Subject: Roller support stand for metal-cutting saws

Hello,

We sell metal-cutting saws to small and medium workshops. Their operators hold long bar, pipe and sections level with the saw by stacking timber, which is slow and unsafe. We want a free-standing, unpowered roller stand. The stock is lowered on by hoist and pushed into the saw by hand. We expect to sell 2,000 stands a year and want to pay no more than €190 each.

It must carry 600 kg, centred across its width, and stock up to 300 mm wide. It should support at least 800 mm of a bar's length, yet pieces as short as 700 mm must not dip between rollers. Stock catches now and then and the operator leans on it, so with a full load on, allow for 500 N along the bed and 250 N across it at roller height.

Our saw beds stand from 620 to 980 mm above the floor, and the floor under the stand may be 10 mm higher or lower than at the saw. The rollers must come level with the bed to within 1 mm. Stands move between saws, so one person should be able to reset an empty one in ten minutes with ordinary hand tools.

The bay beside the saw leaves 1,100 mm of length and 500 mm of width. Two people will carry the stand, so please keep it under 45 kg. We ship it taken apart, and no pack may exceed 1,200 x 500 x 150 mm.

It will live indoors among steel chips and splashed coolant, and nobody will service it beyond a wipe with a brush.

Regards,
Purchasing, saw accessories

## Design

**What 600 kg does to a stand**

The load is 600 kg, or 5.9 kN. A stiff bar touches only two rollers properly. When its centre passes over one of them, that roller must take nearly all 5.9 kN and each of its ends 2.95 kN. A short heavy piece can also stand almost wholly over one end of the bed. With the stand's own weight, a leg then carries (5.9 + 0.38) / 2 = 3.1 kN. At full height the pushes can tip another 0.5 x 1.0 / 0.95 / 2 = 0.3 kN and 0.25 x 1.0 / 0.32 = 0.8 kN onto it, 4.2 kN in all.

Saw beds from 620 to 980 mm and a floor 10 mm out ask for 610 to 990 mm. I make it 610 to 1,010.

**How many rollers**

A piece rides steadily if two rollers are always under it, so 700 mm pieces allow a pitch of 350 mm at most. Three rollers over the required 800 mm stand 400 mm apart, and a 700 mm piece can end up on one of them and tip. Four rollers at 270 mm cover 810 mm and suit pieces down to 540 mm. A fifth would add two bearings and an axle that the brief doesn't need.

**A bed on two trestles**

A frame welded in one piece would be simple and stiff, but its legs alone rule out a pack 150 mm thick. The stand therefore splits into a flat roller bed and two welded H-frames, joined by eight M8 bolts. The inner legs pull out for packing.

The bed has two side rails. Standard hot-rolled 80 mm channel weighs 8.6 kg/m and would add about 8 kg, taking the stand past 45 kg. The rails are folded from 5 mm sheet, 80 x 31 mm: with the load on one middle roller, each sees 2.95 kN x 340 x 610 / 950 mm = 644 Nm, or about 49 MPa. Sheet of 3 mm would be enough for the weight, at 72 MPa, but not for a push along the bed. The channels open outward, so the screw heads lie inside them.

The rails stand on the crossmembers with their webs almost directly over the outer walls of the legs. The 31 mm from web to leg axis still gives 2.95 kN x 31 mm = 91 Nm. The crossmember is a downward-open channel, 110 x 28 x 5 mm, and this bends it to about 46 MPa.

A push of 500 N along the bed, shared evenly, puts 125 N on each foot. At full height that is about 115 Nm at each rail joint. Two bolts 60 mm apart take it as 1.9 kN each.

**Rollers without end cups**

The roller is 50 x 3 mm tube, 365 mm long. A load of 5.9 kN in the middle of its 343 mm bearing span gives 103 MPa. The usual way to put a bearing in a tube is a pressed cup, but that means eight more pieces per stand, and the price argues against them. A 6204 bearing, 47 mm outside, is larger than the tube's 44 mm bore, so its seat can be bored straight into the wall. That leaves 1.5 mm of steel round the bearing and a shoulder behind it. Each bearing carries 2.95 kN against a static rating of 6.6 kN, and its seals keep out chips and coolant.

The axles stand still. An M10 screw at each end pulls the axle against the rail, so the four axles also tie the rails together. At 35 Nm a screw pulls about 17.5 kN, and friction at 0.15 holds 2.6 of the 2.95 kN. The screw, resting on the bottom of its hole, takes the rest. The roller tops stand 4 mm above the rails.

**Holding any height**

Four screw jacks would be fine to use but hard to fit into €190. Pins in holes 25 mm apart are cheap, but each foot might then need 14 turns at every change of saw. Plain telescoping tubes with only a clamp would stop anywhere, and the feet would just trim.

A screw pressing on the inner tube is the simplest clamp. At 9 kN and friction 0.1 its two contact faces hold 2 x 0.1 x 9 = 1.8 kN, short of 4.2 kN. A slit band grips all round instead. At 18 Nm an M10 screw pulls 9 kN. About 1.5 kN of that is estimated to go into closing the play, and the rest holds 2π x 0.1 x 7.5 = 4.7 kN. That is only 12% over 4.2 kN, so a pin through both tubes carries the leg, in holes 25 mm apart, despite the 14 turns.

The pin is an M10 x 70 screw in a nut welded to the outer leg, and the clamp's key turns it. Each wall of the inner leg takes 2.1 kN on 10 x 2.5 mm, or 84 MPa, and about twice that where only the crests of the thread bear. The holes leave up to 2 mm of play, so the clamps are tightened last, once the stand has settled on its pins.

The lugs see 9 kN x 13.5 mm on a section of 22 x 10 mm, or 330 MPa. Mild steel would yield, so lugs and band are S355. That leaves only 7% on an estimated pull: the lugs must be thicker, 12 mm for 230 MPa.

The legs are stock drawn tube: 57 x 3 mm outside, 50 x 2.5 mm inside. Stock tolerances leave up to 1.45 mm of play between them, so the band's machined 50.4 mm bore does the guiding. The band is welded to the outer leg, whose end is slit so that it can close too.

At 1,000 mm the legs overlap by 75 mm, band included. More would bring the band down onto the foot at 600 mm, where only 2 mm is left. A ring turned in the inner leg appears under the band at the limit.

**Feet**

Each foot is a nylon pad moulded round the head of an M12 screw, with 25 mm of travel. Half a turn moves it 0.9 mm. A jam nut locks it against a threaded plug in the leg.

**Making 2,000 a year**

- Rails and crossmembers, 4,000 of each, are laser-cut and folded. This needs no press tools, only holes clear of the bends. In the 5 mm rails the bolt holes come within 4 mm of a bend and the axle holes within 6 mm, so both are drilled after folding.
- Legs, braces and rollers start as sawn stock tube. The braces are coped to fit the legs. The pin holes are drilled through both walls and deburred, so that the legs still slide.
- Bands, plugs and axles are turned, and the lugs are cut from plate.
- The pad is the one piece with its own mould, which 8,000 a year can carry. It needs draft and no undercuts.
- The trestles and rails are powder coated. Inner legs and rollers are zinc plated, since sliding and rolling would scrape paint off.

Bearings, circlips, screws, nuts and washers are bought standard parts.

**Order of assembly**

1. Weld the plugs into the inner legs, dress the beads and zinc plate.
2. Press one bearing into each roller, pass the axle through, press in the second bearing and fit the circlips.
3. Weld the trestles in a jig, with each band on a mandrel, the slits in line and a screw holding each pin's nut true to its holes. Powder coat with the bores masked.
4. Screw in the feet with their jam nuts, slide in the inner legs, pin them and put in the clamp screws, still slack.
5. Screw the rollers between the rails, each screw resting on the bottom of its hole so that the rollers line up.
6. Set the bed on the trestles, square it by its diagonals and bolt it down. Let the stand settle on its pins, then tighten the clamps.

**Check against the brief**

- 600 kg: to be tested, above all the pinned and clamped legs. The sums above allow it, but leave out the nylon pads: 4.2 kN on the post under the screw alone is 28 MPa, so creep has to be worked out. With rollers 310 mm apart and trestles 790 mm, a load centred over an end roller would stand 30 mm outside the feet and tip the stand. The rollers are therefore 270 mm apart, the trestles 950 mm and the rails 1,060 mm long: about the feet's edge, 5.9 x 0.11 + 0.38 x 0.515 = 0.84 kNm outweighs the push's 0.5 kNm.
- Stock 300 mm wide: met, rollers 365 mm.
- 800 mm supported: met, 810 mm. Pieces of 700 mm: met, from 540 mm.
- 500 N along the bed: to be tested. With the push shared evenly, 3 mm rails are estimated to stay below 205 MPa, against a yield of 235. With the load at one end, the lighter feet may slip and leave most of the push to one trestle, and flanges of 3 mm may then yield round the bolts. The rails are therefore 5 mm thick, 4 kg more in all: 2 x 205 x (3 / 5)² = 148 MPa. The crossmember's web, bent by the same push, has yet to be worked out.
- 250 N across the bed: to be tested. At full height the short overlap will let the legs give a little; how far is still to be calculated. The load keeps the stand upright: 6.3 x 0.2 = 1.3 kNm against 0.25.
- Saw beds 620 to 980 mm, floor 10 mm out: met, 610 to 1,010 mm with the pins and the feet's 25 mm.
- Level within 1 mm: the feet are fine enough. The line of the four rollers is to be tested.
- Reset in ten minutes: to be tested, with four pins to move and up to 14 turns at each foot. One person also needs a way to hold the bed up meanwhile.
- Bay 1,100 x 500 mm: met, 1,060 x 439 mm.
- Under 45 kg: met, 39 to 42 kg.
- Packs: met. The bed is 1,060 x 439 x 84 mm, a trestle 480 x 436 x 110 mm and a leg with its foot 511 x 80 x 80 mm.
- Chips, coolant and no service: not shown. The bearings are sealed, but blackened axles and screws and the legs' masked bores can rust, so they need a better finish.
- €190: not costed; quotes are needed before release. Stock tube, folded sheet, cupless rollers and a single mould serve it.

Weak spots, the first three still open:

- The feet are narrower than the bed. Empty at full height, the stand tips from a side push of under 80 N (39 kg x 9.81 x 0.2 m / 1.0 m). Even feet filling the 500 mm bay give only 96 N, and the stand has to be free-standing. Purchasing must say whether it may be fixed to floor or saw; no answer is in yet.
- Nothing stops a leg from being pulled past its limit ring. The pin holes end at 985 mm, the last step before the ring, so that a leg drawn further can't be pinned. It can still be clamped, so a removable stop must be added.
- The band and the end of the leg's slit are expected to yield locally at the first tightening. A clamp screw forced to about 30 Nm is expected to set the band and dent the leg. The band must be made stronger, and a stop between the lugs must limit its squeeze.
- Below 606 mm the bands cover the jam nuts. The pin holes therefore start at 610 mm: a leg pinned at 600 mm would keep its nut covered however far the foot is screwed out.

design.py (build123d, millimetres) builds the pieces and their assembly, and ends with product, the parts list, where each made piece names the folder of its shop programs.

FILE: design.py
"""Four-roller support stand for a saw: 600 kg, roller tops 610 to 1010 above the floor."""
import math

from build123d import *


LOWEST, HEIGHT, HIGHEST = 600, 985, 1000  # roller tops: legs right in, as set, at their rated limit
RATED_N = 5900
EDGE = 0.5  # chamfer of turned edges
DRAFT, MOULD_R = 1, 0.5  # walls and inside corners of the foot pad

# Fasteners
M8, M10, M12 = 8, 10, 12
PITCH = {M8: 1.25, M10: 1.5, M12: 1.75}  # ISO 261
CLEARANCE = {M8: 9, M10: 11}  # ISO 273
FLATS = {M8: 13, M10: 16, M12: 18}
HEAD_H = {M8: 5.3, M12: 7.5}  # ISO 4017
NUT_H = {M8: 6.8, M10: 8.4, M12: 6}  # hexagons of ISO 7040, ISO 4032, ISO 4035
LOCK_NUT_H = 9.2  # ISO 7040 M8, over its nylon ring
SOCKET_HEAD_D, SOCKET_FLATS, SOCKET_DEPTH = 16, 8, 5.5  # ISO 4762 M10
WASHER_D, WASHER_BORE, WASHER_T = 16, 8.4, 1.6  # ISO 7089 M8
FRAME_BOLT_L, AXLE_SCREW_L, CLAMP_SCREW_L, PIN_L, STEM_L = 25, 20, 35, 70, 50

# Rollers
ROLLERS, ROLLER_PITCH = 4, 270
ROLLER_D, ROLLER_L = 50, 365
ROLLER_WALL = 3
ROLLER_GAP = 6  # from shell to rail
BEARING_BORE, BEARING_D, BEARING_W, RING_D, SEAL_GAP = 20, 47, 14, 28.6, 0.2  # ISO 15 size 6204
SEAT_D, SEAT_DEPTH = BEARING_D - 0.03, 18  # P7 for a turning outer ring in a thin housing
JOURNAL_D = BEARING_BORE - 0.01  # g6 for the standing inner ring
AXLE_D, AXLE_FLATS, AXLE_THREAD, AXLE_DRILL, AXLE_FLOAT = 21, 17, 20, 25, 0.3
CLIP_T, GROOVE_D, GROOVE_W = 1.2, 19, 1.3  # DIN 471 20 x 1.2
CLIP_B, CLIP_LUG, CLIP_LUG_W, CLIP_GAP, CLIP_HOLE = 2.6, 4, 4, 3.6, 2

# Bed
RAIL_L, RAIL_H, RAIL_W, RAIL_T, RAIL_CLIP = 1060, 80, 31, 5, 15
AXLE_DROP = 21  # below the top of the rail
CROSS_L, CROSS_W, CROSS_H, CROSS_CORNER = 436, 110, 28, 3
CROSS_T = 5  # its web takes the legs' bending along the bed
BOLT_X, BOLT_PITCH = 207, 60  # the washers just clear the rails' bends

# Legs: both are cold-drawn tube to EN 10305-2, which leaves 0.55 to 1.45 of play between them
LEG_X, LEG_Y = 160, 475
OUTER_D, INNER_D = 57, 50
OUTER_WALL, INNER_WALL = 3, 2.5
OVERLAP = 75
MARK_W, MARK_DEPTH, LEAD_IN = 1.5, 0.2, 1.5  # the inner leg's limit ring and tapered end
SLIT_W = 5
SLIT_L, VENT_D = 72, 8  # in the outer leg
PIN_UP = 28  # from the outer leg's end to its pin
PIN_HEIGHTS = range(610, HIGHEST, 25)  # roller tops at the pin holes, feet screwed in; HEIGHT is one of them
BRACE_W, BRACE_H, BRACE_R, BRACE_UP = 25, 40, 4, 108
BRACE_WALL = 2
BAND_D, BAND_H = 63.5, 25
BAND_BORE = 50.4  # slack; the leg is stock tube, so the play is in the bore
RECESS_D, RECESS_DEPTH = OUTER_D + 0.4, 3  # centres the band on the outer leg
LUG_L, LUG_H, LUG_T, LUG_CORNER = 24, 22, 10, 8
LUG_X, CLAMP_X = 29.5, 43  # from the leg's axis to the lugs' seat and to the clamp screw

# Feet
PAD_D, PAD_TOP_D, PAD_H, PAD_RIM = 80, 40, 34, 3
PAD_WALL, PAD_BOSS_D, PAD_POST_D, RIBS, RIB_T = 3, 25, 19, 8, 1.4
PLUG_T, PLUG_PLAY, PLUG_RIM_D, PLUG_RIM_T = 12, 0.4, 48, 2
FOOT_GAP = 10  # room for the plug's rim, the jam nut and its spanner
LEVELLING = 25  # the foot's travel with the plug's whole thread engaged

AXLE_L = ROLLER_L + 2 * ROLLER_GAP
AXLE_Z = HEIGHT - ROLLER_D / 2
BEARING_AT = ROLLER_L / 2 - SEAT_DEPTH  # from the roller's middle to the seat's shoulder
SHOULDER_AT = BEARING_AT - AXLE_FLOAT
CLIP_AT = BEARING_AT + BEARING_W + AXLE_FLOAT
RAIL_Z = AXLE_Z + AXLE_DROP - RAIL_H
INNER_Z = PAD_H + FOOT_GAP
INNER_L = RAIL_Z - CROSS_T - (HEIGHT - LOWEST) - INNER_Z  # pushed right in, it meets the crossmember
ENGAGED = OVERLAP + HIGHEST - HEIGHT  # the legs' overlap as set
BAND_Z = INNER_Z + INNER_L - ENGAGED
OUTER_Z = BAND_Z + BAND_H - RECESS_DEPTH
OUTER_L = RAIL_Z - CROSS_T - OUTER_Z
PIN_Z = OUTER_Z + PIN_UP
PLUG_D = INNER_D - 2 * INNER_WALL - PLUG_PLAY
PLUG_Z = INNER_Z - PLUG_RIM_T
STEM_Z = PAD_H - PAD_WALL
ROLLER_YS = [(k - (ROLLERS - 1) / 2) * ROLLER_PITCH for k in range(ROLLERS)]
TAPER = math.tan(math.radians(DRAFT))
UP = (Align.CENTER, Align.CENTER, Align.MIN)
DOWN = (Align.CENTER, Align.CENTER, Align.MAX)


def channel(width, depth, thickness):
    """Section of a channel folded at an inside radius of one thickness: its back on the x axis, open toward +y."""
    with BuildSketch() as section:
        with Locations((0, depth)):
            RectangleRounded(width, 2 * depth, 2 * thickness)
            RectangleRounded(width - 2 * thickness, 2 * (depth - thickness), thickness, mode=Mode.SUBTRACT)
            Rectangle(width, depth, align=(Align.CENTER, Align.MIN), mode=Mode.SUBTRACT)
    return section.sketch


def tube(diameter, wall, length, align=UP):
    with BuildPart() as stock:
        Cylinder(diameter / 2, length, align=align)
        Hole(diameter / 2 - wall)
    return stock.part


def corners(section, *points):
    return [section.vertices().sort_by_distance((x, y, 0))[0] for x, y in points]


def make_side_rail():
    """Lies on its web along x; the upper flange is at +y."""
    with BuildPart() as rail:
        with BuildSketch(Plane.YZ):
            add(channel(RAIL_H, RAIL_W, RAIL_T))
        extrude(amount=RAIL_L / 2, both=True)
        chamfer(rail.edges().filter_by(Axis.Y).group_by(Axis.Z)[-1], RAIL_CLIP)
        with Locations([(x, RAIL_H / 2 - AXLE_DROP) for x in ROLLER_YS]):
            Hole(CLEARANCE[M10] / 2)
        with BuildSketch(Plane.XZ.offset(RAIL_H / 2)):
            with Locations([(x, BOLT_X - AXLE_L / 2) for x in (-LEG_Y, LEG_Y)]), GridLocations(BOLT_PITCH, 0, 2, 1):
                Circle(CLEARANCE[M8] / 2)
        extrude(amount=-RAIL_T, mode=Mode.SUBTRACT)
    return rail.part


def make_crossmember():
    """Lies on its back along x; in the stand it opens downward."""
    with BuildPart() as member:
        with BuildSketch(Plane.YZ):
            add(channel(CROSS_W, CROSS_H, CROSS_T))
        extrude(amount=CROSS_L / 2, both=True)
        fillet(member.edges().filter_by(Axis.Y).group_by(Axis.Z)[-1], CROSS_CORNER)
        with GridLocations(2 * BOLT_X, BOLT_PITCH, 2, 2):
            Hole(CLEARANCE[M8] / 2)
    return member.part


def make_outer_leg():
    with BuildPart() as leg:
        add(tube(OUTER_D, OUTER_WALL, OUTER_L))
        with BuildSketch(Plane.YZ):
            Rectangle(SLIT_W, 2 * SLIT_L)  # the tube's end closes with its band
            with Locations((0, SLIT_L), (0, BRACE_UP)):  # one hole ends the slit, one vents the brace
                Circle(VENT_D / 2)
        extrude(amount=OUTER_D, mode=Mode.SUBTRACT)
        with BuildSketch(Plane.XZ.offset(OUTER_D)):
            with Locations((0, PIN_UP)):
                Circle(CLEARANCE[M10] / 2)
        extrude(amount=-2 * OUTER_D, mode=Mode.SUBTRACT)
    return leg.part


def make_brace():
    with BuildPart() as brace:
        with BuildSketch(Plane.YZ):
            RectangleRounded(BRACE_W, BRACE_H, BRACE_R)
            offset(amount=-BRACE_WALL, mode=Mode.SUBTRACT)
        extrude(amount=LEG_X, both=True)
        with GridLocations(2 * LEG_X, 0, 2, 1):  # coped to the legs
            Hole(OUTER_D / 2)
    return brace.part


def make_collar_band():
    """A slit ring on the end of the outer leg; its bore grips the inner leg."""
    bore, recess, rim, floor = BAND_BORE / 2, RECESS_D / 2, BAND_D / 2, BAND_H - RECESS_DEPTH
    bevel = BAND_H - LUG_H
    with BuildPart() as band:
        with BuildSketch(Plane.XZ):
            Polygon((bore, 0), (rim - bevel, 0), (rim, bevel), (rim, BAND_H), (recess, BAND_H), (recess, floor),
                    (bore, floor), align=None)
        revolve()
        split(bisect_by=Plane.YZ.offset(LUG_X), keep=Keep.BOTTOM)  # a flat seat for the lugs
        Box(BAND_D, SLIT_W, BAND_H, align=(Align.MIN, Align.CENTER, Align.MIN), mode=Mode.SUBTRACT)
    return band.part


def make_clamp_lug():
    with BuildPart() as lug:
        with BuildSketch() as outline:
            with Locations((LUG_X - CLAMP_X, 0)):
                Rectangle(LUG_L, LUG_H, align=(Align.MIN, Align.CENTER))
            fillet(outline.vertices().group_by(Axis.X)[-1], LUG_CORNER)
            Circle(CLEARANCE[M10] / 2, mode=Mode.SUBTRACT)
        extrude(amount=LUG_T)
    return lug.part


def make_inner_leg():
    bore, rim = INNER_D / 2 - INNER_WALL, INNER_D / 2
    with BuildPart() as leg:
        with BuildSketch(Plane.XZ):
            Polygon((bore, 0), (rim, 0), (rim, INNER_L - LEAD_IN), (rim - EDGE, INNER_L), (bore, INNER_L), align=None)
            with Locations((rim, INNER_L - OVERLAP - MARK_W / 2)):  # appears under the band at the rated limit
                Rectangle(2 * MARK_DEPTH, MARK_W, mode=Mode.SUBTRACT)
        revolve()
        with BuildSketch(Plane.XZ.offset(INNER_D)):  # pin holes, through both walls
            with Locations([(0, PIN_Z - INNER_Z + height - HEIGHT) for height in PIN_HEIGHTS]):
                Circle(CLEARANCE[M10] / 2)
        extrude(amount=-2 * INNER_D, mode=Mode.SUBTRACT)
    return leg.part


def make_leg_plug():
    with BuildPart() as plug:
        Cylinder(PLUG_D / 2, PLUG_T, align=UP)
        chamfer(plug.edges().sort_by(Axis.Z)[-1], EDGE)
        Cylinder(PLUG_RIM_D / 2, PLUG_RIM_T, align=UP)  # the inner leg stands on this rim
        Hole(M12 / 2)  # tapped for the foot's stem
    return plug.part


def pad_cone():
    with BuildPart() as cone:
        with BuildSketch(Plane.XZ):
            Polygon((0, 0), (PAD_D / 2, 0), (PAD_D / 2 - PAD_RIM * TAPER, PAD_RIM), (PAD_TOP_D / 2, PAD_H),
                    (0, PAD_H), align=None)
        revolve()
    return cone.part


def make_foot_pad():
    """A hollow, ribbed cone, moulded over the hexagon head of its stem."""
    rim, top, boss, post = PAD_D / 2, PAD_TOP_D / 2, PAD_BOSS_D / 2, PAD_POST_D / 2
    across = PAD_WALL / math.sin(math.atan2(PAD_H - PAD_RIM, rim - top))  # the cone's wall, measured level
    shoulder = rim - PAD_RIM * TAPER
    floor = STEM_Z - HEAD_H[M12] - PAD_WALL
    with BuildPart() as pad:
        with BuildSketch():  # ribs
            with PolarLocations(post - RIB_T, RIBS):
                Rectangle(rim, RIB_T, align=(Align.MIN, Align.CENTER))
        extrude(amount=STEM_Z, taper=-DRAFT / 2)
        add(pad_cone(), mode=Mode.INTERSECT)
        with BuildSketch(Plane.XZ) as section:  # the cone
            Polygon((rim, 0), (shoulder, PAD_RIM), (top, PAD_H), (0, PAD_H), (0, floor),
                    (post - PAD_WALL - floor * TAPER, floor), (post - PAD_WALL, 0), (post, 0),
                    (post + floor * TAPER, floor), (boss, floor), (boss + (STEM_Z - floor) * TAPER, STEM_Z),
                    (top - PAD_WALL / 2, STEM_Z), (shoulder - across, PAD_RIM), (rim - PAD_WALL, 0), align=None)
            fillet(corners(section, (post - PAD_WALL, floor), (post, floor), (boss, STEM_Z), (top, STEM_Z)), 2 * MOULD_R)
        revolve()
        with Locations(Location((0, 0, STEM_Z), (180, 0, 0))):
            add(make_hex_bolt(M12, STEM_L), mode=Mode.SUBTRACT)
    return pad.part


def make_roller_shell():
    with BuildPart() as shell:
        Cylinder(ROLLER_D / 2, ROLLER_L)
        with Locations(shell.faces().filter_by(Axis.Z)):  # housing seats for bearing 6204
            CounterBoreHole(ROLLER_D / 2 - ROLLER_WALL, SEAT_D / 2, SEAT_DEPTH)
        rims = shell.edges().group_by(Axis.Z)
        chamfer(rims[0] + rims[-1], EDGE)
    return shell.part


def make_axle():
    with BuildPart() as axle:
        Cylinder(AXLE_D / 2, SHOULDER_AT, align=UP)
        Cylinder(JOURNAL_D / 2, AXLE_L / 2, align=UP)  # shaft seat for bearing 6204
        chamfer(axle.edges().sort_by(Axis.Z)[-1], EDGE)
        with Locations((0, 0, CLIP_AT)):  # circlip groove
            add(tube(AXLE_D, (AXLE_D - GROOVE_D) / 2, GROOVE_W), mode=Mode.SUBTRACT)
        with Locations((0, 0, AXLE_L / 2)):
            Hole((M10 - PITCH[M10]) / 2, AXLE_DRILL)
            Hole(M10 / 2, AXLE_THREAD)
            with GridLocations(0, AXLE_FLATS + AXLE_D, 1, 2):  # spanner flats between shell and rail
                Box(AXLE_D, AXLE_D, ROLLER_GAP, align=DOWN, mode=Mode.SUBTRACT)
        mirror(about=Plane.XY)
    return axle.part


def make_inner_ring():
    return tube(RING_D, (RING_D - BEARING_BORE) / 2, BEARING_W)


def make_outer_ring():
    with BuildPart() as ring:
        Cylinder(BEARING_D / 2, BEARING_W, align=UP)
        chamfer(ring.edges().filter_by(GeomType.CIRCLE), EDGE)
        Hole(RING_D / 2 + SEAL_GAP)
    return ring.part


def make_circlip():
    inner, across = GROOVE_D / 2, (CLIP_GAP + CLIP_LUG_W) / 2
    with BuildPart() as clip:
        with BuildSketch() as flat:
            with Locations((0, 0.2 * CLIP_B)):
                Circle(inner + 0.8 * CLIP_B)  # off centre: the ring thins toward its lugs
            with Locations((-across, -0.6 * inner), (across, -0.6 * inner)):
                Rectangle(CLIP_LUG_W, inner + CLIP_LUG, align=(Align.CENTER, Align.MAX))
            Circle(inner + CLIP_LUG, mode=Mode.INTERSECT)
            Circle(inner, mode=Mode.SUBTRACT)
            Rectangle(CLIP_GAP, inner + 2 * CLIP_LUG, align=(Align.CENTER, Align.MAX), mode=Mode.SUBTRACT)
            fillet(flat.vertices(), 0.15 * CLIP_B)
            down = math.sqrt((inner + CLIP_LUG - CLIP_HOLE) ** 2 - across**2)
            with Locations((-across, -down), (across, -down)):
                Circle(CLIP_HOLE / 2, mode=Mode.SUBTRACT)
        extrude(amount=CLIP_T)
    return clip.part


def hexagon(flats, height):
    with BuildPart() as body:
        Cylinder(0.6 * flats, height, align=UP)
        chamfer(body.edges().filter_by(GeomType.CIRCLE), 0.11 * flats)
        with BuildSketch():
            RegularPolygon(flats / 2, 6, major_radius=False, rotation=30)
        extrude(amount=height, mode=Mode.INTERSECT)
    return body.part


def make_hex_bolt(size, length):
    with BuildPart() as bolt:
        add(hexagon(FLATS[size], HEAD_H[size]))
        Cylinder(size / 2, length, align=DOWN)
    return bolt.part


def make_nut(size):
    with BuildPart() as nut:
        add(hexagon(FLATS[size], NUT_H[size]))
        Hole(size / 2)
    return nut.part


def make_lock_nut():
    with BuildPart() as nut:
        add(hexagon(FLATS[M8], NUT_H[M8]))
        Cylinder(FLATS[M8] / 2 - EDGE, LOCK_NUT_H, align=UP)
        Hole(M8 / 2)
    return nut.part


def make_socket_screw(length):
    with BuildPart() as screw:
        Cylinder(SOCKET_HEAD_D / 2, M10, align=UP)
        Cylinder(M10 / 2, length, align=DOWN)
        rims = screw.edges().filter_by(GeomType.CIRCLE).sort_by(Axis.Z)
        chamfer([rims[0], rims[-1]], PITCH[M10] / 2)
        with BuildSketch(Plane.XY.offset(M10)):
            RegularPolygon(SOCKET_FLATS / 2, 6, major_radius=False)
        extrude(amount=-SOCKET_DEPTH, mode=Mode.SUBTRACT)
    return screw.part


def make_washer():
    return tube(WASHER_D, (WASHER_D - WASHER_BORE) / 2, WASHER_T)


def copies(piece, places, z=0, turn=(0, 0, 0)):
    return [place * Location((0, 0, z), turn) * piece for place in places]


if __name__ == "__main__":
    OVER = (180, 0, 0)
    sides = [Rot(0, 0, 0), Rot(0, 0, 180)]
    rails = [side * Plane.YZ.offset(AXLE_L / 2).location * Pos(0, RAIL_Z + RAIL_H / 2) for side in sides]
    frames = [Pos(0, y) for y in (-LEG_Y, LEG_Y)]
    legs = [frame * side * Pos(-LEG_X, 0) for frame in frames for side in sides]  # each with its slit inward
    clamps = [leg * Location((CLAMP_X, 0, BAND_Z + BAND_H - LUG_H / 2), (-90, 0, 0)) for leg in legs]
    lugs = [clamp * Rot(a, 0, 0) for clamp in clamps for a in (0, 180)]  # the screw's, then the nut's
    pins = [leg * Location((0, 0, PIN_Z), (-90, 0, 0)) for leg in legs]
    bolts = [frame * Pos(0, 0, RAIL_Z) * at for frame in frames for at in GridLocations(2 * BOLT_X, BOLT_PITCH, 2, 2)]
    rollers = [Location((0, y, AXLE_Z), (0, 90, 0)) for y in ROLLER_YS]
    ends = [roller * Rot(a, 0, 0) for roller in rollers for a in (0, 180)]  # right, then left

    assembly = Compound(children=[
        *copies(make_side_rail(), rails),  # Side rail
        *copies(make_crossmember(), frames, RAIL_Z, OVER),  # Crossmember
        *copies(make_outer_leg(), legs, OUTER_Z),  # Outer leg
        *copies(make_brace(), frames, OUTER_Z + BRACE_UP),  # Brace
        *copies(make_collar_band(), legs, BAND_Z),  # Collar band
        *copies(make_clamp_lug(), lugs, SLIT_W / 2),  # Clamp lug
        *copies(make_socket_screw(CLAMP_SCREW_L), lugs[::2], SLIT_W / 2 + LUG_T),  # Clamp screw
        *copies(make_nut(M10), lugs[1::2], SLIT_W / 2 + LUG_T),  # Weld nut
        *copies(make_nut(M10), pins, -OUTER_D / 2, OVER),  # Weld nut
        *copies(make_socket_screw(PIN_L), pins, OUTER_D / 2),  # Leg pin
        *copies(make_inner_leg(), legs, INNER_Z),  # Inner leg
        *copies(make_leg_plug(), legs, PLUG_Z),  # Leg plug
        *copies(make_foot_pad(), legs),  # Foot pad
        *copies(make_hex_bolt(M12, STEM_L), legs, STEM_Z, OVER),  # Foot stem
        *copies(make_nut(M12), legs, PLUG_Z, OVER),  # Jam nut
        *copies(make_hex_bolt(M8, FRAME_BOLT_L), bolts, RAIL_T + WASHER_T),  # Frame bolt
        *copies(make_washer(), bolts, RAIL_T),  # Washer
        *copies(make_washer(), bolts, -CROSS_T, OVER),  # Washer
        *copies(make_lock_nut(), bolts, -CROSS_T - WASHER_T, OVER),  # Frame nut
        *copies(make_roller_shell(), rollers),  # Roller shell
        *copies(make_axle(), rollers),  # Axle
        *copies(make_outer_ring(), ends, BEARING_AT),  # Bearing outer ring
        *copies(make_inner_ring(), ends, BEARING_AT),  # Bearing inner ring
        *copies(make_circlip(), ends, CLIP_AT + GROOVE_W - CLIP_T),  # Circlip
        *copies(make_socket_screw(AXLE_SCREW_L), ends, AXLE_L / 2 + RAIL_T),  # Axle screw
    ])

    STEEL, S355 = "mild steel S235", "structural steel S355"
    GREY, ZINC, BLACK = "#46566a paint", "zinc steel", "blackened steel"
    ABOVE, BELOW, RIGHT, LEFT = [0, 0, 1], [0, 0, -1], [1, 0, 0], [-1, 0, 0]
    bodies, joins, joints, stops, order = {"frame": []}, [], [], [], []

    def made(name, finish, material=STEEL, **more):
        return {name: {"folder": name.lower().replace(" ", "_"), "material": material, "finish": finish, **more}}

    def tapped(size, length):
        return [{"male": False, "d": size, "pitch": PITCH[size], "from": [0, 0, 0], "to": [0, 0, length]}]

    def turned(travel, size):
        return round(360 * travel / PITCH[size])

    def each(name, numbers):
        return [f"{name}-{n}" for n in numbers]

    def put(names, way, travel=60):
        return {"put": names, "from": way, "travel": travel}

    roller_ns, leg_ns, bolt_ns = (range(1, len(places) + 1) for places in (rollers, legs, bolts))

    for n, y in enumerate(ROLLER_YS, 1):
        right, left = pair = 2 * n - 1, 2 * n
        shell, axle = f"Roller shell-{n}", f"Axle-{n}"
        bodies[f"roller {n}"] = [shell, *each("Bearing outer ring", pair)]
        joints.append({"name": f"roller {n}", "type": "hinge", "on": "frame", "moves": f"roller {n}",
                       "at": [0, y, AXLE_Z], "axis": RIGHT})
        for e in pair:
            joins += [[f"Bearing outer ring-{e}", shell, "press"], [f"Circlip-{e}", axle, "snap"]]
        order.append({"group": f"roller-{n}", "steps": [
            {"put": [shell]},
            put([f"Bearing outer ring-{right}", f"Bearing inner ring-{right}"], RIGHT), put([axle], LEFT, AXLE_L + 20),
            put([f"Bearing outer ring-{left}", f"Bearing inner ring-{left}"], LEFT),
            put([f"Circlip-{right}"], RIGHT), put([f"Circlip-{left}"], LEFT)]})

    for n, (leg, clamp) in enumerate(zip(legs, clamps), 1):
        outer, inner, plug = f"Outer leg-{n}", f"Inner leg-{n}", f"Leg plug-{n}"
        band, screw, nut = f"Collar band-{n}", f"Clamp screw-{n}", f"Weld nut-{n}"
        pin, pin_nut = f"Leg pin-{n}", f"Weld nut-{n + len(legs)}"
        pad, stem, jam = f"Foot pad-{n}", f"Foot stem-{n}", f"Jam nut-{n}"
        ears = each("Clamp lug", (2 * n - 1, 2 * n))
        member, brace = (f"{name}-{(n + 1) // 2}" for name in ("Crossmember", "Brace"))
        x, y, _ = leg.position
        inward = 1 if x < 0 else -1
        bodies |= {f"clamp {n}": [screw], f"pin {n}": [pin], f"leg {n}": [inner, plug],
                   f"foot {n}": [pad, stem], f"jam nut {n}": [jam]}
        # MIG welds, their beads undrawn
        # band and outer leg are welded all round on a mandrel, their slits in line and left open
        # the lugs take 4 mm fillets, and the bead of the plug is dressed to pass the band
        seams = [(outer, member), (brace, outer), (band, outer), (ears[0], band), (ears[1], band),
                 (nut, ears[1]), (pin_nut, outer), (plug, inner)]
        joins += [[a, b, "weld"] for a, b in seams] + [[pad, stem, "overmould"]]
        joints += [
            {"name": f"clamp {n}", "type": "screw", "on": "frame", "moves": f"clamp {n}", "at": clamp.position,
             "axis": [0, inward, 0], "pitch": PITCH[M10], "range": [0, turned(CLAMP_SCREW_L - 2 * LUG_T - SLIT_W, M10)],
             "comes_out": True},
            {"name": f"pin {n}", "type": "screw", "on": "frame", "moves": f"pin {n}", "at": [x, y, PIN_Z],
             # once out of its nut, it is simply pulled clear of both tubes
             "axis": [0, inward, 0], "pitch": PITCH[M10], "range": [0, turned(PIN_L, M10)], "comes_out": True},
            {"name": f"leg {n}", "type": "slide", "on": "frame", "moves": f"leg {n}", "at": [x, y, OUTER_Z],
             # past its limit ring the leg pulls right out, for packing; a slack leg also turns
             "axis": ABOVE, "range": [-ENGAGED, HEIGHT - LOWEST], "comes_out": True,
             # the band is drawn slack; 18 Nm on the screw closes it onto the leg, the lugs still 2 apart
             "after": {f"clamp {n}": 360, f"pin {n}": turned(PIN_L, M10)}, "holds_by": [band, inner]},
            {"name": f"foot {n}", "type": "screw", "on": f"leg {n}", "moves": f"foot {n}", "at": [x, y, PLUG_Z],
             "axis": BELOW, "pitch": PITCH[M12], "range": [0, turned(STEM_L - PAD_WALL, M12)], "comes_out": True,
             "after": {f"jam nut {n}": 180}, "holds_by": [jam, plug]},
            {"name": f"jam nut {n}", "type": "screw", "on": f"foot {n}", "moves": f"jam nut {n}", "at": [x, y, PLUG_Z],
             # with the foot screwed out, it runs from the plug down to the pad
             "axis": BELOW, "pitch": PITCH[M12], "after": {f"foot {n}": turned(LEVELLING, M12)},
             "range": [turned(-LEVELLING, M12), turned(PLUG_Z - NUT_H[M12] - PAD_H, M12)]}]
        stops.append({"joint": f"leg {n}", "at": HEIGHT - LOWEST, "between": [inner, member]})
        order += [
            {"group": f"upright-{n}", "steps": [
                {"put": [band]}, put(ears, [inward, 0, 0]), put([nut], [0, -inward, 0]), put([outer], ABOVE),
                put([pin_nut], [0, -inward, 0])]},
            # the pad is moulded round the head, not pushed on
            {"group": f"foot-{n}", "steps": [{"put": [stem]}, put([pad], BELOW), put([jam], ABOVE)]},
            {"group": f"leg-{n}", "steps": [{"put": [inner]}, put([plug], BELOW), put([f"@foot-{n}"], BELOW)]}]

    for n, (left, right) in enumerate([(1, 2), (3, 4)], 1):
        order.append({"group": f"trestle-{n}", "steps": [
            {"put": [f"Brace-{n}"]}, put([f"@upright-{left}"], LEFT), put([f"@upright-{right}"], RIGHT),
            put([f"Crossmember-{n}"], ABOVE), put(each("@leg", (left, right)), BELOW, 120),
            put([f"Leg pin-{left}"], [0, 1, 0], PIN_L + 20), put([f"Leg pin-{right}"], [0, -1, 0], PIN_L + 20),
            put([f"Clamp screw-{left}"], [0, 1, 0]), put([f"Clamp screw-{right}"], [0, -1, 0])]})
    order += [  # the axles space the rails before these are bolted down
        {"put": ["Side rail-1"]}, put(each("@roller", roller_ns), LEFT),
        put([f"Axle screw-{2 * n - 1}" for n in roller_ns], RIGHT),
        put(["Side rail-2"], LEFT), put([f"Axle screw-{2 * n}" for n in roller_ns], LEFT),
        put(each("@trestle", (1, 2)), BELOW),
        put(each("Washer", bolt_ns), ABOVE, 20), put(each("Frame bolt", bolt_ns), ABOVE, 30),
        put([f"Washer-{n + len(bolts)}" for n in bolt_ns], BELOW), put(each("Frame nut", bolt_ns), BELOW)]

    def move(name, numbers, to, seconds):
        return {"move": {f"{name} {n}": to for n in numbers}, "seconds": seconds}

    product = {
        "name": "Four-roller support stand",
        "yearly": 2000,
        "pieces": {
            **made("Side rail", GREY), **made("Crossmember", GREY), **made("Outer leg", GREY), **made("Brace", GREY),
            **made("Collar band", GREY, S355), **made("Clamp lug", GREY, S355), **made("Inner leg", ZINC),
            **made("Leg plug", ZINC, threads=tapped(M12, PLUG_T)),
            **made("Roller shell", ZINC), **made("Axle", BLACK), **made("Foot pad", "black plastic", "PA6"),
            "Bearing outer ring": {"bought": "BEARING 6204"},  # 6204-2RS/C3, sealed and greased
            "Bearing inner ring": {"bought": "BEARING 6204"},
            "Circlip": {"bought": "shaft circlip DIN 471 20 x 1.2, groove 19 x 1.3", "material": "spring steel",
                        "finish": BLACK, "grams": 1.3},
            "Axle screw": {"bought": f"ISO4762 M10x{AXLE_SCREW_L}", "finish": BLACK},
            "Clamp screw": {"bought": f"ISO4762 M10x{CLAMP_SCREW_L}", "finish": BLACK},  # class 12.9
            "Leg pin": {"bought": f"ISO4762 M10x{PIN_L}", "finish": BLACK},
            "Weld nut": {"bought": "ISO4032 M10", "finish": GREY},  # a plain, unplated nut, coated with its trestle
            "Frame bolt": {"bought": f"ISO4017 M8x{FRAME_BOLT_L}", "finish": BLACK},
            "Washer": {"bought": "ISO7089 M8", "finish": BLACK},
            "Frame nut": {"bought": "ISO7040 M8"},
            "Foot stem": {"bought": f"ISO4017 M12x{STEM_L}"},
            "Jam nut": {"bought": "ISO4035 M12"},
        },
        "bodies": bodies, "joins": joins, "joints": joints, "stops": stops, "order": order,
        "show": [move("roller", roller_ns, 720, 2) | {"steady": True}, move("clamp", leg_ns, 360, 0.5),
                 move("pin", leg_ns, turned(PIN_L, M10), 1),
                 move("leg", leg_ns, HEIGHT - LOWEST, 1.5), move("leg", leg_ns, 0, 1.5),
                 move("pin", leg_ns, 0, 1), move("clamp", leg_ns, 0, 0.5)],
        "carries": [{"on": each("Roller shell", roller_ns), "newtons": RATED_N}],
        "spec": {"size": [AXLE_L + 2 * RAIL_W, RAIL_L, HEIGHT], "grams": 39000,
                 "mates": [["Axle-1", "shaft seat 6204"], ["Roller shell-1", "housing seat 6204"]]},
    }
